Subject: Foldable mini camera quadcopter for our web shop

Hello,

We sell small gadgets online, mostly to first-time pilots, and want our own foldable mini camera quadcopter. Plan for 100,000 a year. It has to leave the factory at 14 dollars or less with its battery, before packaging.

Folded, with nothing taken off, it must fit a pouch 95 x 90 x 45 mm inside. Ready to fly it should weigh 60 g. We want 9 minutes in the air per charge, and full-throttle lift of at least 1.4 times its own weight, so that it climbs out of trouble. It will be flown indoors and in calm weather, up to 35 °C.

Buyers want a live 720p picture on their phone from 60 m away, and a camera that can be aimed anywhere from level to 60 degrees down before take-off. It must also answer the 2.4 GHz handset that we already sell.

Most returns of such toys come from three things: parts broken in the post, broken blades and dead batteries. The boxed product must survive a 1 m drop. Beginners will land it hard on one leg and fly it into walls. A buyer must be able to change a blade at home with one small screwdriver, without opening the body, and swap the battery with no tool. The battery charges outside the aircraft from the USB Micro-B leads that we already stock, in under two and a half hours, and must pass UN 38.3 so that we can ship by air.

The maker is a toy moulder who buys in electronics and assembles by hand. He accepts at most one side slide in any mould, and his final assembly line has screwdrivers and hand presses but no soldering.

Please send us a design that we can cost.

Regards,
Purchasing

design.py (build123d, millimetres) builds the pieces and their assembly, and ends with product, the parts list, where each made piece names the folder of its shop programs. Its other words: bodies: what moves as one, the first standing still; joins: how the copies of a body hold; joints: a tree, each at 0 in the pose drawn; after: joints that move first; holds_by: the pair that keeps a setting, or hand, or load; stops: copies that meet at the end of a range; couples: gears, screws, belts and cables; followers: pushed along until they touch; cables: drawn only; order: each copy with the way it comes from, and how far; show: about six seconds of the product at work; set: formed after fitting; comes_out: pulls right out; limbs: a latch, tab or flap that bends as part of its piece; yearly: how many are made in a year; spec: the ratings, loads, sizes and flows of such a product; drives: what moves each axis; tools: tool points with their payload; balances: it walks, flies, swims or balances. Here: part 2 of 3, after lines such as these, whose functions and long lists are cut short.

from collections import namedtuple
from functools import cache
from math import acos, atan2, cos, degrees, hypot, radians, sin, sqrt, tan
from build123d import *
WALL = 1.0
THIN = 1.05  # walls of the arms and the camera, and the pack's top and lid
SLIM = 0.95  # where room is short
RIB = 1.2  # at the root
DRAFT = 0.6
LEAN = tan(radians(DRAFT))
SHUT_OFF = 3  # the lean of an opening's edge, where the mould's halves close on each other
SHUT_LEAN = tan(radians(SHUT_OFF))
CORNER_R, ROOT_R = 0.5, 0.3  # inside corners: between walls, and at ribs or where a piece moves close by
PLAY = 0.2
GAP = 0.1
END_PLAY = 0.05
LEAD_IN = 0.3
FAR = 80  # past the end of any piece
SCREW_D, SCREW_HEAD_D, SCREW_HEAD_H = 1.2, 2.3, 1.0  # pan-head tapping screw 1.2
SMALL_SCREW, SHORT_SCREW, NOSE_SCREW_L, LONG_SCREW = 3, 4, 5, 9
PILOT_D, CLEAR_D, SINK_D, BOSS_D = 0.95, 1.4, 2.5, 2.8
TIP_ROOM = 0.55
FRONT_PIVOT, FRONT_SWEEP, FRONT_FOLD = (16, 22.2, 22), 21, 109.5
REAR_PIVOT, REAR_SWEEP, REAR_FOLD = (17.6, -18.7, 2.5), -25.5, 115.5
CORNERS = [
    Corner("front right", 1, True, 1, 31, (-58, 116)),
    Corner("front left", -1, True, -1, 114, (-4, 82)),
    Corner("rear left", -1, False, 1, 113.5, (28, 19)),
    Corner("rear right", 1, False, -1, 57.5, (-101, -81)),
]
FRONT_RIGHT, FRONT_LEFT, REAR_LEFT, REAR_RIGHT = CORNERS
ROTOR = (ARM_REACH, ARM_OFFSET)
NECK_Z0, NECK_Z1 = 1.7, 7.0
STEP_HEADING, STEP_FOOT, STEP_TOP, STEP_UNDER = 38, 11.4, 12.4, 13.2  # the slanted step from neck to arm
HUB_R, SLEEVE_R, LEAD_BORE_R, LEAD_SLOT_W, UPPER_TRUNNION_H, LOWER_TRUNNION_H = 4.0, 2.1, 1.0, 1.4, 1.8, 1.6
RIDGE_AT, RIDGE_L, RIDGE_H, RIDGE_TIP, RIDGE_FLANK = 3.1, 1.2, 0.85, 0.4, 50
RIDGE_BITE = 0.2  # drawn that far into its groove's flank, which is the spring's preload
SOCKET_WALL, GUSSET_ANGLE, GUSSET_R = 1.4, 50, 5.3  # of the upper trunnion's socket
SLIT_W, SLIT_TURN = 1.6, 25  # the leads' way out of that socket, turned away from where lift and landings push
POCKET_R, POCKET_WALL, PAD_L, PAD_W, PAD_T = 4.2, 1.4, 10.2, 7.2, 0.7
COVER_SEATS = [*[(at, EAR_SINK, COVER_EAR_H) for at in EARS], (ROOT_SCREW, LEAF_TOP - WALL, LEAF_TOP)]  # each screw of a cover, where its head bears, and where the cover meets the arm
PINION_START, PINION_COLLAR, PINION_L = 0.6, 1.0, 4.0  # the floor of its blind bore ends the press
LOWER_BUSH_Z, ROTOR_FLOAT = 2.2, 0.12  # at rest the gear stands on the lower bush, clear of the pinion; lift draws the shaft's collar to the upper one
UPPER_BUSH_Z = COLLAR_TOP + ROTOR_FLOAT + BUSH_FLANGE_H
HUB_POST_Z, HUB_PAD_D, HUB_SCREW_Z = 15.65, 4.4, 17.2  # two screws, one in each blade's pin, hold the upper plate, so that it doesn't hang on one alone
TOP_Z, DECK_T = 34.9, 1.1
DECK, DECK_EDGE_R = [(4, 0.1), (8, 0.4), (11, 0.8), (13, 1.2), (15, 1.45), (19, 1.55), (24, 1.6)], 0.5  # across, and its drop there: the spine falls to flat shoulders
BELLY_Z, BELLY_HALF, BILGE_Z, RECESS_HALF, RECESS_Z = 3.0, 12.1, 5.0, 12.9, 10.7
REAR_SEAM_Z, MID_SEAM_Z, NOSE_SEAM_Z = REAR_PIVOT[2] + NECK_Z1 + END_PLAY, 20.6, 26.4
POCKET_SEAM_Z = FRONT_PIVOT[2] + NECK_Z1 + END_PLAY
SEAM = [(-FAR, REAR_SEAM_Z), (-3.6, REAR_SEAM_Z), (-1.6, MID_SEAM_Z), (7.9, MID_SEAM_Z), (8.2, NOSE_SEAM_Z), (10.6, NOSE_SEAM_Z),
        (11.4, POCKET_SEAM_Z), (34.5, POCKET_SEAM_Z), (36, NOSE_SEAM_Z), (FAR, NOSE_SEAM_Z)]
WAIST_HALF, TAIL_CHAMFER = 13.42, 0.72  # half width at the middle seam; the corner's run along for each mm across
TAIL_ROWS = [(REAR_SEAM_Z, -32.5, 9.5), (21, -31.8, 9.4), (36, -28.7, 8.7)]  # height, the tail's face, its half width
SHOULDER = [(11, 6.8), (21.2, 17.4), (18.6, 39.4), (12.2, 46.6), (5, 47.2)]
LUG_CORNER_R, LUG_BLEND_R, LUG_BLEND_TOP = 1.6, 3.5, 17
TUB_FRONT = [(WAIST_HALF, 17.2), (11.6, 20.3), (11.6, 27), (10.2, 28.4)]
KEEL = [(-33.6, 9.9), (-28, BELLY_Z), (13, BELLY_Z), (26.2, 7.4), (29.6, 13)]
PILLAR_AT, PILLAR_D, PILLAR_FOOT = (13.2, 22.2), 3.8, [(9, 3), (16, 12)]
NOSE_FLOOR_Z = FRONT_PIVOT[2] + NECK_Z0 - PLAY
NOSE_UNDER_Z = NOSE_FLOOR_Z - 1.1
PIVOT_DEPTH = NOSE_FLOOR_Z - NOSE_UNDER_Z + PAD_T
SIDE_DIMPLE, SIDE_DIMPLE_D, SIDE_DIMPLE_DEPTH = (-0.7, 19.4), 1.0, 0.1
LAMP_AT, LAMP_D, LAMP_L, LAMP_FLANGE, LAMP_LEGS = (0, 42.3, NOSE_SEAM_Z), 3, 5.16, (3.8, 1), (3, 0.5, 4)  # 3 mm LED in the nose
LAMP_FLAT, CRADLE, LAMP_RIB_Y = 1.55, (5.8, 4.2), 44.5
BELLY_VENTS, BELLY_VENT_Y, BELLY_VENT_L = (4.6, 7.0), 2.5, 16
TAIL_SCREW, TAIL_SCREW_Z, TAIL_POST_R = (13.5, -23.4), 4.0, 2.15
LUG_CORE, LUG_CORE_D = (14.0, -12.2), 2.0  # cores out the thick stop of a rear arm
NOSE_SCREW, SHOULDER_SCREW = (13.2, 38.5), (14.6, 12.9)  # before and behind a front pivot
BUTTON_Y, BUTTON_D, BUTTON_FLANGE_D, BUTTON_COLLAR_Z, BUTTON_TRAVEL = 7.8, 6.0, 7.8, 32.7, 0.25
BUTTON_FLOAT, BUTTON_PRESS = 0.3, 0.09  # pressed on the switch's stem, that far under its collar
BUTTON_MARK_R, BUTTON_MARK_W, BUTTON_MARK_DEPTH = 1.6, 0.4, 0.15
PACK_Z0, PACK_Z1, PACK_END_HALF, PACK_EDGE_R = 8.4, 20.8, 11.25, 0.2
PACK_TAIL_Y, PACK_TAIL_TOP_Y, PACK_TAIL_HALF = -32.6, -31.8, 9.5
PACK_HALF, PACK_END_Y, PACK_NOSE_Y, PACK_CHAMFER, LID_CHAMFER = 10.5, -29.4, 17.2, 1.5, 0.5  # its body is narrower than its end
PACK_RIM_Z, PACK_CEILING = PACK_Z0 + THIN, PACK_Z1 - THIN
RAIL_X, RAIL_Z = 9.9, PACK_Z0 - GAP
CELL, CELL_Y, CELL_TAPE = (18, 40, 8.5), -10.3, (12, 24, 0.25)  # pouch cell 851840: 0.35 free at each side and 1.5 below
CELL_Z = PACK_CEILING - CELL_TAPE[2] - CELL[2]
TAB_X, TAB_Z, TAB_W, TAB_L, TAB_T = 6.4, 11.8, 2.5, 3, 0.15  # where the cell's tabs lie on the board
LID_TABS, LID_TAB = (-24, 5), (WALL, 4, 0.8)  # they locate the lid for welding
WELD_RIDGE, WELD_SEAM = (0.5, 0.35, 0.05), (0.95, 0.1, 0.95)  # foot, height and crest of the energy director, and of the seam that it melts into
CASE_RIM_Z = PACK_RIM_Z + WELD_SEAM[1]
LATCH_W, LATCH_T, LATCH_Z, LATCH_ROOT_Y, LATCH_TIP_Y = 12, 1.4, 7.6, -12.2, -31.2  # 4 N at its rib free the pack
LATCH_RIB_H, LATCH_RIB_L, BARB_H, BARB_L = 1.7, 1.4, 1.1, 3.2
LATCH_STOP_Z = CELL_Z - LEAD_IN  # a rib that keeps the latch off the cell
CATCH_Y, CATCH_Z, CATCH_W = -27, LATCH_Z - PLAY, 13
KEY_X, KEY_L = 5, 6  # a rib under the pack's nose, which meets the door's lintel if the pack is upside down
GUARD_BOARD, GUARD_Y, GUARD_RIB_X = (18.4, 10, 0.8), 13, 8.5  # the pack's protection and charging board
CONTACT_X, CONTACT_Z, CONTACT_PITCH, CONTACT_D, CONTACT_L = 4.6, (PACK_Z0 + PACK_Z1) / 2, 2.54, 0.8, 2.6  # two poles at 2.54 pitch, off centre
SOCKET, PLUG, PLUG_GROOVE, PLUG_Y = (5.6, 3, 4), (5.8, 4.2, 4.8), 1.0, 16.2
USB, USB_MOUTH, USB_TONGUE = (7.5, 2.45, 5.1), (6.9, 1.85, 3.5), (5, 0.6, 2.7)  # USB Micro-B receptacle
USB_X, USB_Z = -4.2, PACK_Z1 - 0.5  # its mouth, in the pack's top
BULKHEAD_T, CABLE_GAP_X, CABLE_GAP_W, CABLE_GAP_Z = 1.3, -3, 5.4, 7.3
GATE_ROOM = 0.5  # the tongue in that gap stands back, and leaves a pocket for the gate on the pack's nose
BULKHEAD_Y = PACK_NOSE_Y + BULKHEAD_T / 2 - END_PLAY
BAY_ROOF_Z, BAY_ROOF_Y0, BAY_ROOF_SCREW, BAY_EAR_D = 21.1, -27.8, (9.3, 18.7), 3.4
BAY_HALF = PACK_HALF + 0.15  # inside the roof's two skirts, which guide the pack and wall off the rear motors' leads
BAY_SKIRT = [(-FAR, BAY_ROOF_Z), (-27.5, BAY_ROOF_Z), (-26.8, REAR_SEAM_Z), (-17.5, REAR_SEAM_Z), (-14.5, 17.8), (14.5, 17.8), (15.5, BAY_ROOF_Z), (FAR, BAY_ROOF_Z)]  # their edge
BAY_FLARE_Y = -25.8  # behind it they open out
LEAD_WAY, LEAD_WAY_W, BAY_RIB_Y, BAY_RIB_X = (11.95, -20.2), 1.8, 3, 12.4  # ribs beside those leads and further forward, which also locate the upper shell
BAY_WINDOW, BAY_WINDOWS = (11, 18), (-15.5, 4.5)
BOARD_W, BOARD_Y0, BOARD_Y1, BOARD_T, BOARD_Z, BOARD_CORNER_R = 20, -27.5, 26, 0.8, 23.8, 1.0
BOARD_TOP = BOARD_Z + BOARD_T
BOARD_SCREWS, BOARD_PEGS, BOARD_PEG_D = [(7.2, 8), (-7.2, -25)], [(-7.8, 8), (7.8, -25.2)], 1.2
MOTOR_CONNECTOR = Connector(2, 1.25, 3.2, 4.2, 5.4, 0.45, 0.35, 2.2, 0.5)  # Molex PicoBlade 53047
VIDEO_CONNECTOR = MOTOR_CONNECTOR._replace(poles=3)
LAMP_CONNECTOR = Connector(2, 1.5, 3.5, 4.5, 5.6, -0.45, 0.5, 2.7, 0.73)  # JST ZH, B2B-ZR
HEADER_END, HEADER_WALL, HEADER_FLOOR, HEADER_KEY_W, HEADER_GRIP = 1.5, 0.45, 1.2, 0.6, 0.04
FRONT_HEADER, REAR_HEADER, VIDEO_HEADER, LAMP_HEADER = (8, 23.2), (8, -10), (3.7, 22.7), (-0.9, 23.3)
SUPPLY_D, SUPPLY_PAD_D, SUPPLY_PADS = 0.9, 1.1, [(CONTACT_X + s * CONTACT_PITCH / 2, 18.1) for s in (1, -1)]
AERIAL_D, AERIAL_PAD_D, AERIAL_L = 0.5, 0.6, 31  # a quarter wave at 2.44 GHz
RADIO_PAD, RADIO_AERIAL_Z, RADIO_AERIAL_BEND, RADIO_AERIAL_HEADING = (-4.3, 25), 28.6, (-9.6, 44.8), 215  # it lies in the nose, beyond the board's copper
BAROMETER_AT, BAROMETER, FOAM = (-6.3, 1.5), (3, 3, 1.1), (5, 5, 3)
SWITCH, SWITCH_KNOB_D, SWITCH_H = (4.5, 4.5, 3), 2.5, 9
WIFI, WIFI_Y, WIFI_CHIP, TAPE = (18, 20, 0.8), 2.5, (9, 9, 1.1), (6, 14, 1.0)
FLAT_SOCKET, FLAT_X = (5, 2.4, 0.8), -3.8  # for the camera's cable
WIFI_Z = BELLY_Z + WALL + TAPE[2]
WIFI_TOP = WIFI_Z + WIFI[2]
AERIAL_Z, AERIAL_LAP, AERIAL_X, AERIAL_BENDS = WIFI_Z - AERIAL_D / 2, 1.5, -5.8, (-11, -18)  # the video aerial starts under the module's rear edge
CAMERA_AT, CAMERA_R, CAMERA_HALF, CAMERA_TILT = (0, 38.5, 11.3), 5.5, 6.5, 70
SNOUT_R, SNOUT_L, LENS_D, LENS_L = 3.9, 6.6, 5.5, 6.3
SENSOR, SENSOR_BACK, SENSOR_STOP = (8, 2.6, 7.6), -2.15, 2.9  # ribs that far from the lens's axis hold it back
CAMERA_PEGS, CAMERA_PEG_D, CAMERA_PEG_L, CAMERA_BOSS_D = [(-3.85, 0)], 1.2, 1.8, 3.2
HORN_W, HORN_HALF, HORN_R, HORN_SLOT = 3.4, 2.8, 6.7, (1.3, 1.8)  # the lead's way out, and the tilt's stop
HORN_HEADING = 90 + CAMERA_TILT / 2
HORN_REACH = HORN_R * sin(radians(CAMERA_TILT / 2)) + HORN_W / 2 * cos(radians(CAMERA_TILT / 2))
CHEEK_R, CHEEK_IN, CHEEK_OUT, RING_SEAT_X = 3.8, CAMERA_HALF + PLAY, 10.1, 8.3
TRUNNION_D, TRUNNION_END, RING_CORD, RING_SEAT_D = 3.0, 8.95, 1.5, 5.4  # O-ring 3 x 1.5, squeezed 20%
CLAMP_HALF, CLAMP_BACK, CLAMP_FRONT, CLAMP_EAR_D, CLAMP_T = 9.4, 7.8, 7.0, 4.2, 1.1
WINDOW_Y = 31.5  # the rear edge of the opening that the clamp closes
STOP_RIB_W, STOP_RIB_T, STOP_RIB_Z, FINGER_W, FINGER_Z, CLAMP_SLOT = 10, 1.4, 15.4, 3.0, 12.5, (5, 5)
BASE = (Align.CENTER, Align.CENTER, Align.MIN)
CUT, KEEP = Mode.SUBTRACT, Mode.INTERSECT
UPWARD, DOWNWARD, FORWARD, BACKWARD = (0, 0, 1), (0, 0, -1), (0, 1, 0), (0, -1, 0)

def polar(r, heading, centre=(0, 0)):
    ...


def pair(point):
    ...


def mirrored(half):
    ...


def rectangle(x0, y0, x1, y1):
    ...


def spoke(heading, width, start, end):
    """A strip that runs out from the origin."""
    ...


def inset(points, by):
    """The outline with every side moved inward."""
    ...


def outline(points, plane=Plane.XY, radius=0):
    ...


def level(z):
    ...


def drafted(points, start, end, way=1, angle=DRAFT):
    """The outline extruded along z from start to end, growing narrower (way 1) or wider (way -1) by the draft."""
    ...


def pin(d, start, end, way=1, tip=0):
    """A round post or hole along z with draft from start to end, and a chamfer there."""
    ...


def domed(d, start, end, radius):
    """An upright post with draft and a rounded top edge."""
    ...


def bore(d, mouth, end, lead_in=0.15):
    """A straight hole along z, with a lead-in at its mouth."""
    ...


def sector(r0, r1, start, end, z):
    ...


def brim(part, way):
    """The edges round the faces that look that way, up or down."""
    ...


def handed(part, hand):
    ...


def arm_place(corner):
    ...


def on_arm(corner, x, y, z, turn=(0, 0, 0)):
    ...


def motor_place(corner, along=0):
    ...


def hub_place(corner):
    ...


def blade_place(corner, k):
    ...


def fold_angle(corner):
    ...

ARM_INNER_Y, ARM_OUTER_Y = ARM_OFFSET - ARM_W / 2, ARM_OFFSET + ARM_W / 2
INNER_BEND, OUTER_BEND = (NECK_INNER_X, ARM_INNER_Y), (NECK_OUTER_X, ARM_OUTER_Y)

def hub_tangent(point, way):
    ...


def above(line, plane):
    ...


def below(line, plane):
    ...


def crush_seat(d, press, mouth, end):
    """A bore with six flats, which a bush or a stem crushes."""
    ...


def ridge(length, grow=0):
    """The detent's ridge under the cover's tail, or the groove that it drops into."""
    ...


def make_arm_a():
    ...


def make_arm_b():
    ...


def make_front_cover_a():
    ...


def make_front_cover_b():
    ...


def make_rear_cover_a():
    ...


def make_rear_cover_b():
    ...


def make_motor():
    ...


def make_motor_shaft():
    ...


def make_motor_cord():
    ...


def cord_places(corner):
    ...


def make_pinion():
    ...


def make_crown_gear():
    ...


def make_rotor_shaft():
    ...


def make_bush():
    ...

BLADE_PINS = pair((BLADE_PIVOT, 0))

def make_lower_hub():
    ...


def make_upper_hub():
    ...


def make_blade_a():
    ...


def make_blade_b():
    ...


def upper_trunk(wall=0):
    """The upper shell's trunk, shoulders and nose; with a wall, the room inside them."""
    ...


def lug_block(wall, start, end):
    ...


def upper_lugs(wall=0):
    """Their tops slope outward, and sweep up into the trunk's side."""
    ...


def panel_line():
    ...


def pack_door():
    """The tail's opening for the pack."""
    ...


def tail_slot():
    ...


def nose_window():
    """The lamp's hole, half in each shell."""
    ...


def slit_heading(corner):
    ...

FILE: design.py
@cache
def upper_room():
    """The room in the upper shell, with its sockets, bosses and ribs left standing."""
    with BuildPart() as room:
        add(upper_trunk(WALL))
        fillet(brim(room.part, UPWARD), CORNER_R)
        add(upper_lugs(WALL))
        # gusseted sockets for the arms' trunnions, slit for the leads
        for corner in CORNERS:
            x, y, z = arm_place(corner).position
            rim, top = z + NECK_Z1 + END_PLAY, TOP_Z if corner.front else LUG_BLEND_TOP
            with BuildPart(mode=CUT):
                with Locations((x, y)):
                    add(pin(2 * (SLEEVE_R + GAP + SOCKET_WALL), rim, top, way=-1))
                    for s in (1, -1):
                        add(drafted(spoke(slit_heading(corner) + s * GUSSET_ANGLE, SOCKET_WALL, 0, GUSSET_R), rim, top, -1))
                    add(drafted(spoke(90 - 90 * corner.side, 2 * SLEEVE_R, 0, GUSSET_R), rim, top, -1))  # its web to the outer wall
                    add(pin(2 * (SLEEVE_R + GAP + END_PLAY / 2), rim, top), mode=CUT)
                    add(bore(2 * SLEEVE_R, rim, rim + WALL, LEAD_IN + GAP), mode=CUT)
                    add(drafted(spoke(slit_heading(corner), SLIT_W, 0, HUB_R), rim, top), mode=CUT)
        # screw bosses: those at the tail clamp the ears of the bay's roof
        for at, foot in ((NOSE_SCREW, NOSE_FLOOR_Z + CLAMP_T), (SHOULDER_SCREW, POCKET_SEAM_Z), (TAIL_SCREW, REAR_SEAM_Z + WALL)):
            with Locations(*pair(at)):
                add(pin(BOSS_D, foot, TOP_Z, way=-1), mode=CUT)
        add(drafted(rectangle(-LAMP_D / 2, LAMP_RIB_Y - WALL / 2, LAMP_D / 2, LAMP_RIB_Y + WALL / 2), LAMP_AT[2] + LAMP_D / 2 + END_PLAY, TOP_Z, -1), mode=CUT)
        with Locations((0, BUTTON_Y)):
            add(pin(BUTTON_FLANGE_D + 2 * PLAY, BUTTON_COLLAR_Z, TOP_Z, way=-1), mode=CUT)
    return room.part


@cache
def make_upper_shell():
    nose_boss_z = NOSE_FLOOR_Z + CLAMP_T
    with BuildPart() as part:
        add(upper_trunk())
        fillet(part.faces().sort_by(SortBy.AREA)[-1].edges(), DECK_EDGE_R)
        add(panel_line(), mode=CUT)
        add(upper_lugs())
        extrude(below(SEAM, Plane.YZ), FAR, both=True, mode=CUT)
        add(upper_room(), mode=CUT)
        with Locations(*pair(NOSE_SCREW)):
            add(pin(BOSS_D, nose_boss_z, NOSE_SEAM_Z, way=-1))
            add(bore(PILOT_D, nose_boss_z, NOSE_UNDER_Z + NOSE_SCREW_L + TIP_ROOM), mode=CUT)
        with Locations(*pair(TAIL_SCREW)):
            add(bore(PILOT_D, REAR_SEAM_Z + WALL, TAIL_SCREW_Z + LONG_SCREW + TIP_ROOM), mode=CUT)
        with Locations(*pair(SHOULDER_SCREW)):
            add(bore(PILOT_D, POCKET_SEAM_Z, NOSE_UNDER_Z + LONG_SCREW + TIP_ROOM), mode=CUT)
        extrude(pack_door(), FAR, mode=CUT)
        extrude(tail_slot(), FAR, mode=CUT)
        extrude(nose_window(), -FAR, mode=CUT)
        with Locations((0, BUTTON_Y)):
            add(bore(BUTTON_D + 2 * PLAY, BUTTON_COLLAR_Z, TOP_Z + 1, LEAD_IN), mode=CUT)
    return part.part


def make_button():
    shoulder_z = BUTTON_COLLAR_Z - BUTTON_FLOAT
    flange_z, switch_z = shoulder_z - THIN, BOARD_TOP + SWITCH_H
    with BuildPart() as part:
        add(pin(BUTTON_D, shoulder_z, TOP_Z, way=0, tip=PLAY))
        add(pin(BUTTON_FLANGE_D, flange_z, shoulder_z, way=0))
        add(crush_seat(SWITCH_KNOB_D, BUTTON_PRESS, flange_z, switch_z), mode=CUT)
        # the power mark that a finger feels for
        extrude(sector(BUTTON_MARK_R - BUTTON_MARK_W, BUTTON_MARK_R, 125, 415, TOP_Z), BUTTON_MARK_DEPTH, dir=(0, 0, -1), mode=CUT)
        with Locations((0, BUTTON_MARK_R / 2, TOP_Z)):
            Box(BUTTON_MARK_W, BUTTON_MARK_R + PLAY, 2 * BUTTON_MARK_DEPTH, mode=CUT)
    return part.part


def pocket_point(corner, point, folded):
    """A point of an arm's outline, where it lies with the arm open or folded."""
    at = arm_place(corner) * Rot(0, 0, -corner.hand * fold_angle(corner) * folded) * Pos(point[0], corner.hand * point[1])
    return at.position.X, at.position.Y


def pocket_outline(corner):
    """What a neck sweeps: its two sides are the arm's stops."""
    root = hub_tangent(OUTER_BEND, 1)
    beyond = tuple(r + (b - r) * 1.35 for r, b in zip(root, OUTER_BEND))
    return [pocket_point(corner, root, 0), pocket_point(corner, beyond, 0), pocket_point(corner, (STEP_UNDER, 0), 0.3),
            pocket_point(corner, (STEP_UNDER, ARM_INNER_Y), 1), pocket_point(corner, INNER_BEND, 1), pocket_point(corner, hub_tangent(INNER_BEND, -1), 1)]


@cache
def pocket(corner):
    """An arm's pocket in the lower shell: the detent's ridge rides its floor from one groove to the other."""
    x, y, z = arm_place(corner).position
    floor, top = z + NECK_Z0 - PLAY, z + NECK_Z1 + 2 * PLAY
    groove = handed(ridge(RIDGE_L + 4 * PLAY, GAP), corner.hand)
    with BuildPart() as part:
        add(drafted(pocket_outline(corner), floor, top, -1, SHUT_OFF))
        with Locations(Location((x, y, 0), (0, 0, 90 - 90 * corner.side))):
            add(pin(2 * POCKET_R, floor, top, way=-1))
        fillet(brim(part.part, DOWNWARD), ROOT_R)
        with Locations((x, y)):
            add(bore(2 * (SLEEVE_R + GAP), floor, floor - PIVOT_DEPTH, GAP))
        # each groove lies a little past its stop, so that its flank holds the arm against the stop
        past = degrees((2 * GAP + RIDGE_BITE) / RIDGE_AT)
        for swing in (-past, fold_angle(corner) + past):
            add(arm_place(corner) * Rot(0, 0, -corner.hand * swing) * groove)
    return part.part


def tub_outline(wall, z):
    _, tail_y, tail_half = TAIL_ROWS[0]
    corner = (WAIST_HALF, tail_y + (WAIST_HALF - tail_half) * TAIL_CHAMFER)
    return inset(mirrored([(tail_half, tail_y), corner, *TUB_FRONT]), wall + LEAN * (MID_SEAM_Z - z))


@cache
def tub(wall=0):
    """The lower shell's hull; with a wall, the room inside it."""
    top = POCKET_SEAM_Z + 1
    side = [(BELLY_HALF, BELLY_Z), (RECESS_HALF + 2 * WALL, BILGE_Z + 2 * WALL * (BILGE_Z - BELLY_Z) / (RECESS_HALF - BELLY_HALF)), (FAR, FAR)]
    with BuildPart() as part:
        add(drafted(tub_outline(wall, top), top, 0))
        extrude(outline(inset([*KEEL, (KEEL[-1][0], FAR), (KEEL[0][0], FAR)], wall), Plane.YZ), FAR, both=True, mode=KEEP)
        extrude(outline(inset(mirrored(side), wall), Plane.XZ), FAR, both=True, mode=KEEP)
        # the recess that the folded rear arms lie against
        for s in (1, -1):
            recess = rectangle(s * (RECESS_HALF - wall), -FAR if wall else SEAM[1][0] + LEAD_IN, s * FAR, FAR)
            add(drafted(recess, RECESS_Z + wall, 0, -1), mode=CUT)
    return part.part


def cheek_slot(d, x0, x1):
    """A slot from above that ends in a seat for the camera."""
    _, y, z = CAMERA_AT
    top, spread = NOSE_FLOOR_Z + 1, LEAN * (NOSE_FLOOR_Z + 1 - z)
    with BuildSketch(Plane.YZ) as profile:
        with BuildLine():
            ThreePointArc((y - d / 2, z), (y, z - d / 2), (y + d / 2, z))
            Polyline((y + d / 2, z), (y + d / 2 + spread, top), (y - d / 2 - spread, top), (y - d / 2, z))
        make_face()
    with BuildPart() as part:
        extrude(profile.sketch, FAR, both=True)
        extrude(outline([(x0 - spread, top), (x0 + LEAN * z, 0), (x1 - LEAN * z, 0), (x1 + spread, top)], Plane.XZ), FAR, both=True, mode=KEEP)
    return part.part


@cache
def camera_well():
    """The opening in the nose's floor, which leans like the cheeks' inner faces, and the seats in the cheeks."""
    _, y, z = CAMERA_AT
    foot = z - CHEEK_R - LEAD_IN
    spread = SHUT_LEAN * (NOSE_UNDER_Z - foot)
    with BuildPart() as part:
        add(drafted(rectangle(-CHEEK_IN, WINDOW_Y + spread, CHEEK_IN, y + SNOUT_L + PLAY - spread), foot, NOSE_FLOOR_Z + 1, -1, SHUT_OFF))
        add(cheek_slot(RING_SEAT_D, -RING_SEAT_X, RING_SEAT_X))
        add(cheek_slot(TRUNNION_D + PLAY, -TRUNNION_END - GAP, TRUNNION_END + GAP))
    return part.part


def latch_notch(wall=0):
    return rectangle(-CATCH_W / 2 - wall, -FAR, CATCH_W / 2 + wall, CATCH_Y - WALL + wall)


def latch_way():
    """The catch's wall ends under the latch."""
    return drafted(rectangle(-CATCH_W / 2, CATCH_Y - 2 * WALL, CATCH_W / 2, CATCH_Y + WALL), CATCH_Z, RAIL_Z + GAP, -1)


def nose_room():
    """Over the nose's floor, between the front arms' pockets."""
    with BuildPart() as room:
        add(drafted(inset(mirrored(SHOULDER), WALL), POCKET_SEAM_Z, NOSE_FLOOR_Z))
        for corner in (FRONT_RIGHT, FRONT_LEFT):
            add(drafted(inset(pocket_outline(corner), -POCKET_WALL), NOSE_FLOOR_Z, POCKET_SEAM_Z), mode=CUT)
        fillet(brim(room.part, DOWNWARD), CORNER_R)
        split(bisect_by=Plane.ZX.offset(FRONT_PIVOT[1]))
    return room.part


@cache
def lower_room():
    """The room in the lower shell, with its rails, posts and ribs left standing."""
    with BuildPart() as room:
        add(tub(WALL))
        fillet([edge for edge in room.edges() if edge.bounding_box().max.Z < RECESS_Z and edge.center().Y > CATCH_Y], CORNER_R)
        for s in (1, -1):
            add(drafted(rectangle(s * (RAIL_X - WALL / 2), -FAR, s * (RAIL_X + WALL / 2), BULKHEAD_Y), BELLY_Z, RAIL_Z), mode=CUT)
        along = [edge for edge in room.edges().filter_by_position(Axis.Z, BELLY_Z, RAIL_Z - GAP) if edge.bounding_box().size.X < GAP]
        fillet([edge for edge in along if abs(abs(edge.center().X) - RAIL_X) < WALL / 2], ROOT_R)
        add(nose_room())
        with Locations(*pair(FRONT_PIVOT[:2])):
            add(pin(2 * (POCKET_R + POCKET_WALL), 0, POCKET_SEAM_Z), mode=CUT)
        with Locations(*pair(TAIL_SCREW)):
            add(pin(2 * TAIL_POST_R, BELLY_Z, REAR_SEAM_Z), mode=CUT)
        extrude(outline(latch_notch(WALL), level(BELLY_Z)), RAIL_Z - BELLY_Z, taper=DRAFT, mode=CUT)
        for s in (1, -1):
            for y in (WIFI_Y - WIFI[1] / 2 - PLAY - WALL / 2, WIFI_Y + WIFI[1] / 2 + PLAY + WALL / 2):
                extrude(outline(rectangle(s * BELLY_VENTS[-1], y - WALL / 2, s * RAIL_X, y + WALL / 2), level(BELLY_Z)), WIFI_TOP - BELLY_Z, mode=CUT)
    return room.part


def cable_gap(grow=0):
    return rectangle(CABLE_GAP_X - CABLE_GAP_W / 2 - grow, BULKHEAD_Y - BULKHEAD_T / 2 - grow, CABLE_GAP_X + CABLE_GAP_W / 2 + grow, BULKHEAD_Y + BULKHEAD_T / 2 + grow)


@cache
def bulkhead():
    """It stops the pack, holds the plug and carries the bay's roof."""
    neck, half = PLUG[0] / 2 - PLUG_GROOVE + GAP, WAIST_HALF - RIB
    with BuildPart() as part:
        add(drafted(rectangle(-half, BULKHEAD_Y - BULKHEAD_T / 2, half, BULKHEAD_Y + BULKHEAD_T / 2), BILGE_Z - LEAD_IN, BAY_ROOF_Z))
        add(drafted(cable_gap(END_PLAY), BELLY_Z, BAY_ROOF_Z + 1, -1), mode=CUT)
        add(drafted(rectangle(CONTACT_X - neck, 0, CONTACT_X + neck, FAR), CONTACT_Z - PLUG[2] / 2 - LEAD_IN, BAY_ROOF_Z + 1, -1), mode=CUT)
        with Locations(*pair(BAY_ROOF_SCREW)):
            add(pin(BOSS_D, BAY_ROOF_Z, BILGE_Z + LEAD_IN, way=-1))
            add(bore(PILOT_D, BAY_ROOF_Z, BAY_ROOF_Z + WALL - SHORT_SCREW - TIP_ROOM), mode=CUT)
        extrude(below([(y, z + WALL / 2) for y, z in KEEL], Plane.YZ), FAR, both=True, mode=CUT)
    return part.part


def aerial_slit():
    return drafted(rectangle(-WALL / 2, CATCH_Y - 2 * WALL, WALL / 2, CATCH_Y + WALL), AERIAL_Z - AERIAL_D, RAIL_Z, -1, SHUT_OFF)


@cache
def make_lower_shell():
    with BuildPart() as part:
        add(tub())
        add(drafted(mirrored(SHOULDER), POCKET_SEAM_Z, NOSE_UNDER_Z))
        for x0, x1 in ((CHEEK_IN - WALL, CHEEK_OUT), (-CHEEK_OUT, WALL - CHEEK_IN)):
            add(cheek_slot(2 * CHEEK_R, x0, x1))
        # where the hull and the cheeks meet the nose's floor
        roots = part.edges().filter_by_position(Axis.Z, NOSE_UNDER_Z - GAP, NOSE_UNDER_Z + GAP).filter_by_position(Axis.X, -WAIST_HALF, WAIST_HALF)
        fillet(roots.filter_by_position(Axis.Y, PILLAR_AT[1], CAMERA_AT[1] + CAMERA_R), CORNER_R)
        with BuildPart():
            add(lug_block(GAP, REAR_SEAM_Z, BELLY_Z))
            # pads that deepen the trunnions' holes and the detents' grooves
            for (x, y, _), under in ((FRONT_PIVOT, NOSE_UNDER_Z), (REAR_PIVOT, BELLY_Z)):
                with BuildSketch(level(under - PAD_T)):
                    with Locations((x, y)):
                        SlotOverall(PAD_L, PAD_W, rotation=90)
                extrude(amount=PAD_T)
            # the pillar under a front pivot, cored from below
            with BuildPart():
                with BuildSketch(level(BELLY_Z)):
                    with Locations((PILLAR_AT[0] - PILLAR_D / 2, PILLAR_AT[1])):
                        SlotCenterToCenter(PILLAR_D, PILLAR_D)
                extrude(amount=NOSE_UNDER_Z - BELLY_Z + GAP, taper=-DRAFT)
                with Locations(PILLAR_AT):
                    add(pin(PILLAR_D - 2 * WALL, NOSE_UNDER_Z - PAD_T - RIB, BELLY_Z, way=-1), mode=CUT)
                extrude(below(KEEL, Plane.YZ), FAR, both=True, mode=CUT)
                extrude(below(PILLAR_FOOT, Plane.XZ), FAR, both=True, mode=CUT)
            mirror(about=Plane.YZ)
        extrude(above(SEAM, Plane.YZ), FAR, both=True, mode=CUT)
        add(lower_room(), mode=CUT)
        extrude(pack_door(), FAR, mode=CUT)
        extrude(nose_window(), -FAR, mode=CUT)
        add(bulkhead())
        for corner in CORNERS:
            add(pocket(corner), mode=CUT)
        add(camera_well(), mode=CUT)
        add(drafted(latch_notch(), RAIL_Z, 0, -1), mode=CUT)
        add(latch_way(), mode=CUT)
        add(aerial_slit(), mode=CUT)
        with BuildSketch(level(BELLY_Z)):
            with Locations(*[p for x in BELLY_VENTS for p in pair((x, BELLY_VENT_Y))]):
                SlotOverall(BELLY_VENT_L, WALL, rotation=90)
        extrude(amount=WALL, mode=CUT)
        with Locations(*pair(TAIL_SCREW)):
            add(pin(SINK_D, TAIL_SCREW_Z, 0, way=-1), mode=CUT)
            add(pin(CLEAR_D, REAR_SEAM_Z, TAIL_SCREW_Z, way=-1), mode=CUT)
        with Locations(*pair(LUG_CORE)):
            add(pin(LUG_CORE_D, REAR_SEAM_Z - WALL, 0, way=-1), mode=CUT)
        for at, top in ((NOSE_SCREW, NOSE_FLOOR_Z), (SHOULDER_SCREW, POCKET_SEAM_Z)):
            with Locations(*pair(at)):
                add(pin(CLEAR_D, top, NOSE_UNDER_Z, way=-1), mode=CUT)
        with Locations(*pair((WAIST_HALF, *SIDE_DIMPLE))):
            Cylinder(SIDE_DIMPLE_D / 2, 2 * SIDE_DIMPLE_DEPTH, rotation=(0, 90, 0), mode=CUT)
    return part.part


def bay_room():
    """Between the roof's skirts, whose rear ends flare for the pack's nose."""
    flare = BAY_HALF + SLIM / 2
    return drafted(mirrored([(flare, -FAR), (flare, BAY_ROOF_Y0), (BAY_HALF, BAY_FLARE_Y), (BAY_HALF, FAR)]), PACK_Z0, BAY_ROOF_Z)


def make_bay_roof():
    top, (way_x, way_y) = BAY_ROOF_Z + WALL, LEAD_WAY
    with BuildPart() as part:
        add(drafted(rectangle(-BAY_HALF - SLIM, BAY_ROOF_Y0, BAY_HALF + SLIM, BULKHEAD_Y - WALL), PACK_Z0, top))
        with BuildPart():
            for y in (way_y - (LEAD_WAY_W + RIB) / 2, way_y + (LEAD_WAY_W + RIB) / 2, BAY_RIB_Y):
                add(drafted(rectangle(BAY_HALF, y - RIB / 2, BAY_RIB_X, y + RIB / 2), PACK_Z0, top))
            extrude(above([(way_x - WALL, top + LEAD_IN), (way_x + WALL, BAY_ROOF_Z - WALL)], Plane.XZ), FAR, both=True, mode=CUT)
            # the ear that hooks round a tail screw, under its boss
            with BuildSketch(level(REAR_SEAM_Z)):
                (x, y), reach = TAIL_SCREW, CLEAR_D / 2 + WALL
                add(outline([(BAY_HALF, y - RIB), (x - CLEAR_D / 2, y - RIB), (x - CLEAR_D / 2, y), (x + reach, y), (x + reach, y + reach), (BAY_HALF, y + reach)]))
                with Locations(TAIL_SCREW):
                    Circle(CLEAR_D / 2, mode=CUT)
            extrude(amount=WALL)
            mirror(about=Plane.YZ)
        extrude(below(BAY_SKIRT, Plane.YZ), FAR, both=True, mode=CUT)
        add(bay_room(), mode=CUT)
        with BuildSketch(level(BAY_ROOF_Z)):
            with Locations((0, BAY_ROOF_SCREW[1] - WALL)):
                RectangleRounded(2 * BAY_ROOF_SCREW[0] + BAY_EAR_D, BAY_EAR_D + 2 * WALL, BAY_EAR_D / 2)
        extrude(amount=WALL)
        with BuildSketch(level(BAY_ROOF_Z)):
            with Locations(*pair(BAY_ROOF_SCREW)):
                Circle(CLEAR_D / 2)
            with Locations(*[(0, y) for y in BAY_WINDOWS]):
                RectangleRounded(*BAY_WINDOW, 2 * WALL)
            add(outline(rectangle(CONTACT_X - PLUG[0] / 2 - GAP, PLUG_Y - 2 * CONTACT_L, CONTACT_X + PLUG[0] / 2 + GAP, FAR)))  # the plug's way in
        extrude(amount=WALL, mode=CUT)
        # the tongue that keeps the video module's leads down, under the pack's way
        with Locations((0, GATE_ROOM)):
            add(drafted(cable_gap(), BAY_ROOF_Z, CABLE_GAP_Z))
        with Locations(*BOARD_SCREWS):
            add(pin(BOSS_D + GAP, top, BOARD_Z))
            add(bore(PILOT_D, BOARD_Z, BAY_ROOF_Z), mode=CUT)
        with Locations(*BOARD_PEGS):
            add(pin(BOSS_D - 2 * PLAY, top, BOARD_Z))
            add(pin(BOARD_PEG_D, BOARD_Z, BOARD_TOP + LEAD_IN, way=0, tip=LEAD_IN))
    return part.part


# ---------------------------------------------------------------- pack
def pack_outline(z, wall=0):
    """From the tail's face round the wider end to the chamfered nose; with a wall, the room inside."""
    rise = z - PACK_Z0
    half, end_half, nose_y = (size - LEAN * rise for size in (PACK_HALF, PACK_END_HALF, PACK_NOSE_Y))
    tail_y = PACK_TAIL_Y + (PACK_TAIL_TOP_Y - PACK_TAIL_Y) * rise / (PACK_Z1 - PACK_Z0)
    corner = lambda x: (x, tail_y + (x - PACK_TAIL_HALF) * TAIL_CHAMFER)
    end = [corner(half)] if wall else [corner(end_half), (end_half, PACK_END_Y - LEAN * rise), (half, PACK_END_Y + WALL - LEAN * rise)]
    return inset(mirrored([(PACK_TAIL_HALF, tail_y), *end, (half, nose_y - PACK_CHAMFER), (half - PACK_CHAMFER, nose_y)]), wall)


def pack_inside(z):
    """The room for the cell runs square into the tail's wall."""
    (_, tail_y), (half, _), *nose = sorted((p for p in pack_outline(z, THIN) if p[0] > 0), key=lambda p: p[1])
    return mirrored([(half, tail_y), *nose])


def lid_outline(grow=0):
    """The lid runs from the case's end wall to its nose."""
    tail = sorted(p for p in inset(pack_outline(PACK_RIM_Z, THIN), GAP - 1.5 * grow) if p[0] > 0 and p[1] < 0)
    half, nose_y = PACK_HALF + 10 * grow, PACK_NOSE_Y + 10 * grow
    return mirrored([*tail, (tail[-1][0], BAY_ROOF_Y0 - grow), (half, BAY_ROOF_Y0 - grow), (half, nose_y - PACK_CHAMFER), (half - PACK_CHAMFER, nose_y)])


def plug_notch(gap=0):
    """The plug's way through the pack's nose."""
    half, top = PLUG[0] / 2 + PLAY - gap, CONTACT_Z + PLUG[2] / 2 + 2 * PLAY
    corners = mirrored([(half + SHUT_LEAN * (top - PACK_Z0), PACK_Z0), (half, top)])
    return outline([(CONTACT_X + x, z) for x, z in corners], Plane.XZ.offset(-PACK_NOSE_Y + THIN + LEAD_IN))


@cache
def pack_room():
    with BuildPart() as room:
        loft([outline(pack_inside(z), level(z)) for z in (PACK_Z0, PACK_CEILING)], ruled=True)
        fillet(room.edges().filter_by(lambda edge: edge.center().Z > PACK_RIM_Z), CORNER_R)
        # ribs on both faces of the protection board
        for s in (1, -1):
            for y in (GUARD_Y + END_PLAY, GUARD_Y - GUARD_BOARD[2] - END_PLAY - RIB):
                add(drafted(rectangle(s * GUARD_RIB_X, y, s * PACK_HALF, y + RIB), PACK_CEILING, CELL_Z), mode=CUT)
        add(drafted(rectangle(-RIB, PACK_TAIL_Y, RIB, CELL_Y - CELL[1] / 2 - PLAY), PACK_CEILING, LATCH_STOP_Z), mode=CUT)
    return room.part

@cache
def make_pack_case():
    with BuildPart() as part:
        loft([outline(pack_outline(z), level(z)) for z in (PACK_Z0, PACK_Z1)], ruled=True)
        fillet(part.faces().sort_by(Axis.Z)[-1].edges(), PACK_EDGE_R)
        add(pack_room(), mode=CUT)
        extrude(outline(lid_outline(GAP), level(PACK_Z0)), CASE_RIM_Z - PACK_Z0, mode=CUT)
        extrude(plug_notch(), -FAR, mode=CUT)
        with Locations((USB_X, GUARD_Y + USB[1] / 2, PACK_CEILING)):
            Box(USB[0] + PLAY, USB[1] + PLAY, THIN, align=BASE, mode=CUT)
    return part.part


# the latch's upper face, along the pack: it lies lower than the lid, and has room to bend under the cell
LATCH_TOP = [(-FAR, LATCH_Z + LATCH_T), (LATCH_ROOT_Y, LATCH_Z + LATCH_T), (LATCH_ROOT_Y + WALL, PACK_RIM_Z), (FAR, PACK_RIM_Z)]


@cache
def pack_lid(ridge_foot, ridge_h, ridge_crest):
    catch = CATCH_Y + PLAY
    with BuildPart() as part:
        with BuildSketch(level(PACK_Z0)):
            add(outline(lid_outline()))
            add(outline(rectangle(-LATCH_W / 2 - WALL, -FAR, LATCH_W / 2 + WALL, LATCH_ROOT_Y)), mode=CUT)
        extrude(amount=THIN)
        extrude(below([(PACK_NOSE_Y - 2 * LID_CHAMFER, PACK_Z0), (PACK_NOSE_Y, PACK_Z0 + LID_CHAMFER)], Plane.YZ), FAR, both=True, mode=CUT)
        # the latch, with its finger rib and barb
        rib = [(LATCH_TIP_Y, LATCH_Z), (LATCH_TIP_Y + GAP, LATCH_Z - LATCH_RIB_H), (LATCH_TIP_Y + LATCH_RIB_L - GAP, LATCH_Z - LATCH_RIB_H), (LATCH_TIP_Y + LATCH_RIB_L, LATCH_Z)]
        barb = [(catch, LATCH_Z), (catch, LATCH_Z - BARB_H), (catch + 2 * LEAD_IN, LATCH_Z - BARB_H), (catch + BARB_L, LATCH_Z)]
        root = [(LATCH_ROOT_Y + WALL / 2, LATCH_Z), (LATCH_ROOT_Y + 2 * WALL, PACK_Z0), LATCH_TOP[1], (LATCH_TIP_Y, LATCH_Z + LATCH_T)]
        extrude(outline([*rib, *barb, *root], Plane.YZ), LATCH_W / 2, both=True)
        # the key, the tabs that locate the lid, and the tongue that closes the plug's notch
        extrude(outline(rectangle(KEY_X - WALL / 2, PACK_NOSE_Y - KEY_L, KEY_X + WALL / 2, PACK_NOSE_Y - 2 * LID_CHAMFER - GAP), level(LATCH_Z)), PACK_Z0 - LATCH_Z)
        with Locations(*[at for y in LID_TABS for at in pair((PACK_HALF - THIN - GAP - LID_TAB[0] / 2, y, PACK_RIM_Z))]):
            Box(*LID_TAB, align=BASE)
        with BuildPart():
            add(drafted(rectangle(0, PACK_NOSE_Y - RIB, PACK_HALF, PACK_NOSE_Y), PACK_RIM_Z, CONTACT_Z - PLUG[2] / 2 - 2 * PLAY))
            extrude(plug_notch(1.5 * GAP), -FAR, mode=KEEP)
        for x, _ in pair((PACK_HALF - WALL / 2, 0)):
            section = [(x + across, PACK_RIM_Z + up) for across, up in mirrored([(ridge_foot / 2, 0), (ridge_crest / 2, ridge_h)])]
            extrude(outline(section, Plane.XZ.offset(-BAY_ROOF_Y0 - LEAD_IN)), PACK_NOSE_Y - PACK_CHAMFER - BAY_ROOF_Y0 - 2 * LEAD_IN, dir=(0, 1, 0))
    return part.part


def moulded_pack_lid():
    """Before welding: an energy director runs under each long wall of the case."""
    return pack_lid(*WELD_RIDGE)


def make_pack_lid():
    """As welded: the directors have melted into the seam."""
    return pack_lid(*WELD_SEAM)


CONTACTS = pair((CONTACT_PITCH / 2, 0))


def make_cell():
    """With its two tabs, folded as they lie on the board."""
    end, face, fold = CELL[1] / 2, GUARD_Y - GUARD_BOARD[2] - CELL_Y, TAB_Z + TAB_L / 2 - CELL_Z
    tab = [(end, fold), (face, fold), (face, fold - TAB_L), (face - TAB_T, fold - TAB_L), (face - TAB_T, fold - TAB_T), (end, fold - TAB_T)]
    with BuildPart() as part:
        Box(*CELL, align=BASE)
        fillet(part.edges().filter_by(Axis.Y), WALL)
        for s in (1, -1):
            extrude(outline(tab, Plane.YZ.offset(s * TAB_X)), TAB_W / 2, both=True)
    return part.part


def make_protection_board():
    with BuildPart() as part:
        with BuildSketch():
            RectangleRounded(*GUARD_BOARD[:2], WALL / 2)
        extrude(amount=GUARD_BOARD[2])
    return part.part


def make_pack_socket():
    with BuildPart() as part:
        Box(SOCKET[0], SOCKET[2], SOCKET[1], align=BASE)
        with Locations(*CONTACTS):
            add(bore(CONTACT_D + 0.02, SOCKET[1], SOCKET[1] - CONTACT_L - GAP, 1.5 * LEAD_IN), mode=CUT)
    return part.part


def make_charge_socket():
    with BuildPart() as part:
        with Locations((0, 0, -USB[2])):
            Box(*USB, align=BASE)
        with Locations((0, 0, -USB_MOUTH[2])):
            Box(*USB_MOUTH, align=BASE, mode=CUT)
            with Locations((0, -USB_TONGUE[1] / 2)):
                Box(*USB_TONGUE, align=BASE)
    return part.part


def make_pack_plug():
    """It hangs by its legs from the flight board, and its neck slides down the bulkhead's slot."""
    neck = PLUG[0] - 2 * PLUG_GROOVE
    with BuildPart() as part:
        with Locations((0, PLUG_Y + PLUG[1] / 2, CONTACT_Z)):
            Box(*PLUG)
        chamfer(part.faces().sort_by(Axis.Y)[0].edges(), LEAD_IN)
        with Locations(*pair((PLUG[0] / 2, BULKHEAD_Y, CONTACT_Z))):
            Box(2 * PLUG_GROOVE, BULKHEAD_T, PLUG[2], mode=CUT)
        extrude(outline(rectangle(-neck / 2, PACK_NOSE_Y + GAP, neck / 2, PLUG_Y + PLUG[1] - WALL), level(CONTACT_Z)), BOARD_Z - CONTACT_Z)
        with Locations(*[Location((x, PLUG_Y, CONTACT_Z), (90, 0, 0)) for x, _ in CONTACTS]):
            add(pin(CONTACT_D, 0, CONTACT_L, way=0, tip=PLAY))
        with Locations(*[(x - CONTACT_X, y) for x, y in SUPPLY_PADS]):
            add(pin(SUPPLY_D, BOARD_Z, BOARD_TOP + WALL / 2, way=0, tip=PLAY))
    return part.part


# ---------------------------------------------------------------- boards
def motor_header(corner):
    x, y = FRONT_HEADER if corner.front else REAR_HEADER
    return corner.side * x, y


def header_pins(at, kind):
    """Pin 1, the plus of every connector, is the foremost."""
    return [(at[0] - kind.offset, at[1] + ((kind.poles - 1) / 2 - k) * kind.pitch) for k in range(kind.poles)]


HEADERS = [*[(motor_header(corner), MOTOR_CONNECTOR) for corner in CORNERS], (VIDEO_HEADER, VIDEO_CONNECTOR), (LAMP_HEADER, LAMP_CONNECTOR)]


def make_flight_board():
    holes = [(CLEAR_D, BOARD_SCREWS), (BOARD_PEG_D + GAP, BOARD_PEGS), (SUPPLY_PAD_D, SUPPLY_PADS), (AERIAL_PAD_D, [RADIO_PAD]),
             *[(kind.hole_d, header_pins(at, kind)) for at, kind in HEADERS]]
    with BuildPart() as part:
        with BuildSketch():
            add(outline(rectangle(-BOARD_W / 2, BOARD_Y0, BOARD_W / 2, BOARD_Y1), radius=BOARD_CORNER_R))
            for d, places in holes:
                with Locations(*places):
                    Circle(d / 2, mode=CUT)
        extrude(amount=BOARD_T)
    return part.part


def header_length(kind):
    return (kind.poles - 1) * kind.pitch + 2 * HEADER_END


def make_lead_plug(kind, grip=HEADER_GRIP):
    """It is held by friction, and its rib fits the slot in one wall of the socket."""
    with BuildPart() as part:
        with Locations((0, 0, HEADER_FLOOR)):
            Box(kind.width - 2 * HEADER_WALL, header_length(kind) - 2 * HEADER_WALL + grip, kind.mated - HEADER_FLOOR, align=BASE)
            with Locations((HEADER_WALL, 0)):
                Box(kind.width - 2 * HEADER_WALL, HEADER_KEY_W, kind.mated - HEADER_FLOOR, align=BASE)
    return part.part


def make_lead_socket(kind):
    with BuildPart() as part:
        Box(kind.width, header_length(kind), kind.height, align=BASE)
        add(make_lead_plug(kind, grip=0), mode=CUT)
        with Locations(*header_pins((0, 0), kind)):
            add(pin(kind.pin_d, 0, -kind.pin_l, way=0))
    return part.part


def lamp_flange(grow=0):
    """Its flat marks the cathode, and keys it in the cradle."""
    with BuildPart() as flange:
        add(pin(LAMP_FLANGE[0] + 2 * grow, -grow, LAMP_FLANGE[1] + grow, way=0))
        split(bisect_by=Plane.YZ.offset(-LAMP_FLAT - grow))
    return flange.part


def make_lamp():
    with BuildPart() as part:
        add(domed(LAMP_D, 0, LAMP_L, LAMP_D / 2 - 0.15))
        add(lamp_flange())
        with Locations(*pair(((LAMP_LEGS[0] - LAMP_LEGS[1]) / 2, 0, -LAMP_LEGS[2]))):
            Box(LAMP_LEGS[1], *LAMP_LEGS[1:], align=BASE)
    return part.part


def make_switch():
    with BuildPart() as part:
        Box(*SWITCH, align=BASE)
        add(bore(SWITCH_KNOB_D + GAP, SWITCH[2], LEAD_IN, END_PLAY), mode=CUT)
    return part.part


def make_switch_knob():
    with BuildPart() as part:
        add(pin(SWITCH_KNOB_D, LEAD_IN + BUTTON_TRAVEL, SWITCH_H, way=0, tip=GAP))
    return part.part


def make_wifi_module():
    with BuildPart() as part:
        Box(*WIFI, align=BASE)
        with Locations((0, 0, WIFI[2])):
            Box(*WIFI_CHIP, align=BASE)
        with Locations((FLAT_X, (WIFI[1] - FLAT_SOCKET[1]) / 2, WIFI[2])):
            Box(*FLAT_SOCKET, align=BASE)
    return part.part


def make_pad(size):
    with BuildPart() as part:
        Box(*size, align=BASE)
    return part.part


def make_barometer_foam():
    """As it sits, dented by the sensor."""
    with BuildPart() as part:
        Box(*FOAM, align=BASE)
        Box(*BAROMETER, align=BASE, mode=CUT)
    return part.part


def aerial(corners, last_way, lap):
    """A wire through the corners and on along its last way, until a quarter wave stands free beyond the soldered lap."""
    radius, end = 3 * AERIAL_D, Vector(corners[-1])
    trial = FilletPolyline(*corners, end + Vector(last_way) * AERIAL_L, radius=radius)
    with BuildPart() as part:
        with BuildLine() as path:
            FilletPolyline(*corners, end + Vector(last_way) * (2 * AERIAL_L + lap - sum(edge.length for edge in trial.edges())), radius=radius)
        with BuildSketch(Plane(corners[0], z_dir=Vector(corners[1]) - Vector(corners[0]))):
            Circle(AERIAL_D / 2)
        sweep(path=path.line)
    return part.part


def make_video_aerial():
    """From the module over to the middle, and out under the tail."""
    start = (AERIAL_X, WIFI_Y - WIFI[1] / 2 + AERIAL_LAP, AERIAL_Z)
    return aerial([start, (AERIAL_X, AERIAL_BENDS[0], AERIAL_Z), (0, AERIAL_BENDS[1], AERIAL_Z)], (0, -1, 0), AERIAL_LAP)


def make_radio_aerial():
    """Up from the board's front edge, forward, and round the inside of the nose."""
    corners = [(*RADIO_PAD, BOARD_Z), (*RADIO_PAD, RADIO_AERIAL_Z), (*RADIO_AERIAL_BEND, RADIO_AERIAL_Z)]
    return aerial(corners, (*polar(1, RADIO_AERIAL_HEADING), 0), BOARD_T)


# ---------------------------------------------------------------- camera
@cache
def camera_room():
    """The room in one half of the camera's housing, which stands on its parting face with the lens toward +y."""
    with BuildPart() as room:
        add(pin(2 * (CAMERA_R - THIN), 0, CAMERA_HALF - THIN, tip=LEAD_IN))
        with Locations(*[(-z, y) for y, z in CAMERA_PEGS]):
            add(pin(CAMERA_BOSS_D, 0, CAMERA_HALF, way=-1), mode=CUT)
        with Locations((0, 0, SENSOR[0] / 2 + GAP)):
            Box(2 * CAMERA_R, THIN, CAMERA_HALF, align=BASE, mode=CUT)
        for s in (1, -1):
            front = SENSOR_BACK + SENSOR[1] + END_PLAY
            add(drafted(rectangle(s * SENSOR_STOP, front, s * CAMERA_R, CAMERA_R), 0, CAMERA_HALF, -1), mode=CUT)
        Cylinder((LENS_D + GAP) / 2, SNOUT_L + 1, rotation=(-90, 0, 0), align=BASE)
        extrude(outline([(-z, y) for y, z in spoke(HORN_HEADING, HORN_SLOT[0], CAMERA_R - 2 * WALL, HORN_R + 1)]), HORN_SLOT[1])
    return room.part


@cache
def camera_half(pegs):
    with BuildPart() as part:
        add(pin(2 * CAMERA_R, 0, CAMERA_HALF))
        fillet(part.faces().sort_by(Axis.Z)[-1].edges(), WALL)
        with BuildPart():
            add(pin(2 * SNOUT_R, 0, SNOUT_L, way=0, tip=THIN - LEAD_IN), rotation=(-90, 0, 0))
            split(bisect_by=Plane.XY)
        extrude(outline([(-z, y) for y, z in spoke(HORN_HEADING, HORN_W, 0, HORN_R)]), HORN_HALF)
        add(pin(TRUNNION_D, CAMERA_HALF, TRUNNION_END, way=0, tip=LEAD_IN))
        add(camera_room(), mode=CUT)
        with Locations(*[(-z, y) for y, z in CAMERA_PEGS]):
            if pegs:
                add(pin(CAMERA_PEG_D, 0, -CAMERA_PEG_L, way=0, tip=PLAY))
            else:
                add(bore(CAMERA_PEG_D + GAP, 0, CAMERA_PEG_L + 2 * LEAD_IN), mode=CUT)
    return part.part


def make_camera_right():
    return camera_half(True)


def make_camera_left():
    return mirror(camera_half(False), Plane.XY)


def make_camera_module():
    with BuildPart() as part:
        with Locations((0, SENSOR_BACK + SENSOR[1] / 2, 0)):
            Box(*SENSOR)
        add(pin(LENS_D, 0, LENS_L, way=0, tip=LEAD_IN), rotation=(-90, 0, 0))
        with Locations((0, LENS_L + LENS_D - LEAD_IN, 0)):
            Sphere(LENS_D, mode=CUT)
    return part.part


def make_o_ring():
    with BuildPart() as part:
        Torus((TRUNNION_D + RING_CORD) / 2, RING_CORD / 2)
    return part.part


def make_camera_clamp():
    """Closes the nose's floor: its fingers press the O-rings into their seats, and its ribs end the tilt. The lamp lies in its cradle."""
    _, y, z = CAMERA_AT
    with BuildPart() as part:
        for s in (1, -1):
            add(drafted(rectangle(s * (CHEEK_IN + PLAY), y - FINGER_W / 2, s * RING_SEAT_X, y + FINGER_W / 2), NOSE_FLOOR_Z, FINGER_Z))
        with Locations(CAMERA_AT):
            Cylinder(RING_SEAT_D / 2, FAR, rotation=(0, 90, 0), mode=CUT)
        for s in (1, -1):
            rib = rectangle(-STOP_RIB_W / 2, y + s * HORN_REACH, STOP_RIB_W / 2, y + s * (HORN_REACH + STOP_RIB_T))
            add(drafted(rib, STOP_RIB_Z, NOSE_FLOOR_Z, -1))
        with BuildSketch(level(NOSE_FLOOR_Z)):
            add(outline(rectangle(-CLAMP_HALF, y - CLAMP_BACK, CLAMP_HALF, y + CLAMP_FRONT), radius=2 * WALL))
            with Locations((0, NOSE_SCREW[1])):
                SlotCenterToCenter(2 * NOSE_SCREW[0], CLAMP_EAR_D)
                RectangleRounded(*CLAMP_SLOT, WALL, mode=CUT)
            with Locations(*pair(NOSE_SCREW)):
                Circle(CLEAR_D / 2, mode=CUT)
        extrude(amount=CLAMP_T)
        with Locations((0, LAMP_AT[1] - WALL - GAP + CRADLE[1] / 2, NOSE_FLOOR_Z + CLAMP_T)):
            Box(*CRADLE, LAMP_AT[2] - NOSE_FLOOR_Z - CLAMP_T, align=BASE)
        with Locations(Location(LAMP_AT, (-90, 0, 0))):
            add(pin(LAMP_D + GAP, -CRADLE[1], CRADLE[1], way=0), mode=CUT)
            add(lamp_flange(END_PLAY), mode=CUT)
    return part.part


def make_screw(length):
    with BuildPart() as part:
        point = 0.8 * SCREW_D
        revolve(outline([(0, -length), (GAP, -length), (SCREW_D / 2, point - length), (SCREW_D / 2, 0), (SCREW_HEAD_D / 2, 0),
                         (SCREW_HEAD_D / 2, SCREW_HEAD_H * 0.55), (SCREW_HEAD_D / 3, SCREW_HEAD_H), (0, SCREW_HEAD_H)], Plane.XZ), Axis.Z)
        with Locations((0, 0, SCREW_HEAD_H)):
            for heading in (0, 90):
                Box(SCREW_D, LEAD_IN, SCREW_HEAD_H, rotation=(0, 0, heading), mode=CUT)
    return part.part


UP = (180, 0, 0)  # a screw that is driven from below

if __name__ == "__main__":
    arm_a, arm_b, blade_a, blade_b = make_arm_a(), make_arm_b(), make_blade_a(), make_blade_b()
    motor, motor_shaft, pinion, crown_gear = make_motor(), make_motor_shaft(), make_pinion(), make_crown_gear()
    rotor_shaft, bush, lower_hub, upper_hub = make_rotor_shaft(), make_bush(), make_lower_hub(), make_upper_hub()
    small_screw, screw, nose_screw, long_screw = (make_screw(length) for length in (SMALL_SCREW, SHORT_SCREW, NOSE_SCREW_L, LONG_SCREW))
    o_ring, motor_cord, lead_socket, lead_plug = make_o_ring(), make_motor_cord(), make_lead_socket(MOTOR_CONNECTOR), make_lead_plug(MOTOR_CONNECTOR)
    assembly = Compound(children=[
        Location() * make_lower_shell(),  # Lower shell-1
        Location() * make_upper_shell(),  # Upper shell-1
        Location((0, BUTTON_Y, 0)) * make_button(),  # Button-1
        Location() * make_bay_roof(),  # Bay roof-1
        *[arm_place(c) * arm_a for c in (FRONT_RIGHT, REAR_LEFT)],  # Arm A
        *[arm_place(c) * arm_b for c in (FRONT_LEFT, REAR_RIGHT)],  # Arm B
        arm_place(FRONT_RIGHT) * make_front_cover_a(),  # Front cover A-1
        arm_place(FRONT_LEFT) * make_front_cover_b(),  # Front cover B-1
        arm_place(REAR_LEFT) * make_rear_cover_a(),  # Rear cover A-1
        arm_place(REAR_RIGHT) * make_rear_cover_b(),  # Rear cover B-1
        *[motor_place(c) * motor for c in CORNERS],  # Motor
        *[motor_place(c) * motor_shaft for c in CORNERS],  # Motor shaft
        *[place * motor_cord for c in CORNERS for place in cord_places(c)],  # Motor cord
        *[motor_place(c, PINION_START) * pinion for c in CORNERS],  # Pinion
        *[on_arm(c, *ROTOR, 0) * crown_gear for c in CORNERS],  # Crown gear
        *[on_arm(c, *ROTOR, 0) * rotor_shaft for c in CORNERS],  # Rotor shaft
        *[on_arm(c, *ROTOR, z, turn) * bush for c in CORNERS for z, turn in ((UPPER_BUSH_Z, UP), (LOWER_BUSH_Z, (0, 0, 0)))],  # Bush
        *[hub_place(c) * lower_hub for c in CORNERS],  # Lower hub
        *[hub_place(c) * upper_hub for c in CORNERS],  # Upper hub
        *[blade_place(c, k) * blade_a for c in (FRONT_RIGHT, REAR_LEFT) for k in (0, 1)],  # Blade A
        *[blade_place(c, k) * blade_b for c in (FRONT_LEFT, REAR_RIGHT) for k in (0, 1)],  # Blade B
        Location() * make_pack_case(),  # Pack case-1
        Location() * make_pack_lid(),  # Pack lid-1
        Location((0, CELL_Y, CELL_Z)) * make_cell(),  # Cell-1
        Location((0, CELL_Y, CELL_Z + CELL[2])) * make_pad(CELL_TAPE),  # Cell tape-1
        Location((0, GUARD_Y, CONTACT_Z), (90, 0, 0)) * make_protection_board(),  # Protection board-1
        Location((CONTACT_X, GUARD_Y, CONTACT_Z), (-90, 0, 0)) * make_pack_socket(),  # Pack socket-1
        Location((USB_X, GUARD_Y + USB[1] / 2, USB_Z)) * make_charge_socket(),  # Charge socket-1
        Location((CONTACT_X, 0, 0)) * make_pack_plug(),  # Pack plug-1
        Location((0, 0, BOARD_Z)) * make_flight_board(),  # Flight board-1
        *[Location((*motor_header(c), BOARD_TOP)) * lead_socket for c in CORNERS],  # Lead socket
        *[Location((*motor_header(c), BOARD_TOP)) * lead_plug for c in CORNERS],  # Lead plug
        Location((*VIDEO_HEADER, BOARD_TOP)) * make_lead_socket(VIDEO_CONNECTOR),  # Video socket-1
        Location((*VIDEO_HEADER, BOARD_TOP)) * make_lead_plug(VIDEO_CONNECTOR),  # Video plug-1
        Location((*LAMP_HEADER, BOARD_TOP)) * make_lead_socket(LAMP_CONNECTOR),  # Lamp socket-1
        Location((*LAMP_HEADER, BOARD_TOP)) * make_lead_plug(LAMP_CONNECTOR),  # Lamp plug-1
        Location(LAMP_AT, (-90, 0, 0)) * make_lamp(),  # Nose lamp-1
        Location((0, BUTTON_Y, BOARD_TOP)) * make_switch(),  # Switch-1
        Location((0, BUTTON_Y, BOARD_TOP)) * make_switch_knob(),  # Switch knob-1
        Location((*BAROMETER_AT, BOARD_TOP)) * make_barometer_foam(),  # Barometer foam-1
        Location() * make_radio_aerial(),  # Radio aerial-1
        Location((0, WIFI_Y, WIFI_Z - TAPE[2])) * make_pad(TAPE),  # Module tape-1
        Location((0, WIFI_Y, WIFI_Z)) * make_wifi_module(),  # Video module-1
        Location() * make_video_aerial(),  # Video aerial-1
        Location(CAMERA_AT, (0, 90, 0)) * make_camera_right(),  # Camera right-1
        Location(CAMERA_AT, (0, 90, 0)) * make_camera_left(),  # Camera left-1
        Location(CAMERA_AT) * make_camera_module(),  # Camera module-1
        *[Location((s * (CAMERA_HALF + RING_SEAT_X) / 2, *CAMERA_AT[1:]), (0, 90, 0)) * o_ring for s in (1, -1)],  # O-ring
        Location() * make_camera_clamp(),  # Camera clamp-1
        *[on_arm(c, *at, head, UP) * screw for c in CORNERS for at, head, _ in COVER_SEATS],  # Cover screw
        *[hub_place(c) * Location((*at, HUB_SCREW_Z)) * small_screw for c in CORNERS for at in BLADE_PINS],  # Blade screw
        *[Location((*at, BAY_ROOF_Z + WALL)) * screw for at in pair(BAY_ROOF_SCREW)],  # Roof screw
        *[Location((*at, BOARD_TOP)) * small_screw for at in BOARD_SCREWS],  # Board screw
        *[Location((*at, TAIL_SCREW_Z), UP) * long_screw for at in pair(TAIL_SCREW)],  # Tail screw
        *[Location((*at, NOSE_UNDER_Z), UP) * long_screw for at in pair(SHOULDER_SCREW)],  # Shoulder screw
        *[Location((*at, NOSE_UNDER_Z), UP) * nose_screw for at in pair(NOSE_SCREW)],  # Nose screw
    ])


# ---------------------------------------------------------------- product
GREY, BLADE_GREY, DARK = "#70726d plastic", "#8b8c88 plastic", "black plastic"
PARKED = (-62, 114)  # a rotor's blades side by side
PARKED_SPLAY = 14  # and turned that far from the arm, away from the body
LATCH_LIFT, DETENT_GIVE = 4.8, 3.3
ARCH_TURN = 60  # of the rear motors' leads toward their plugs
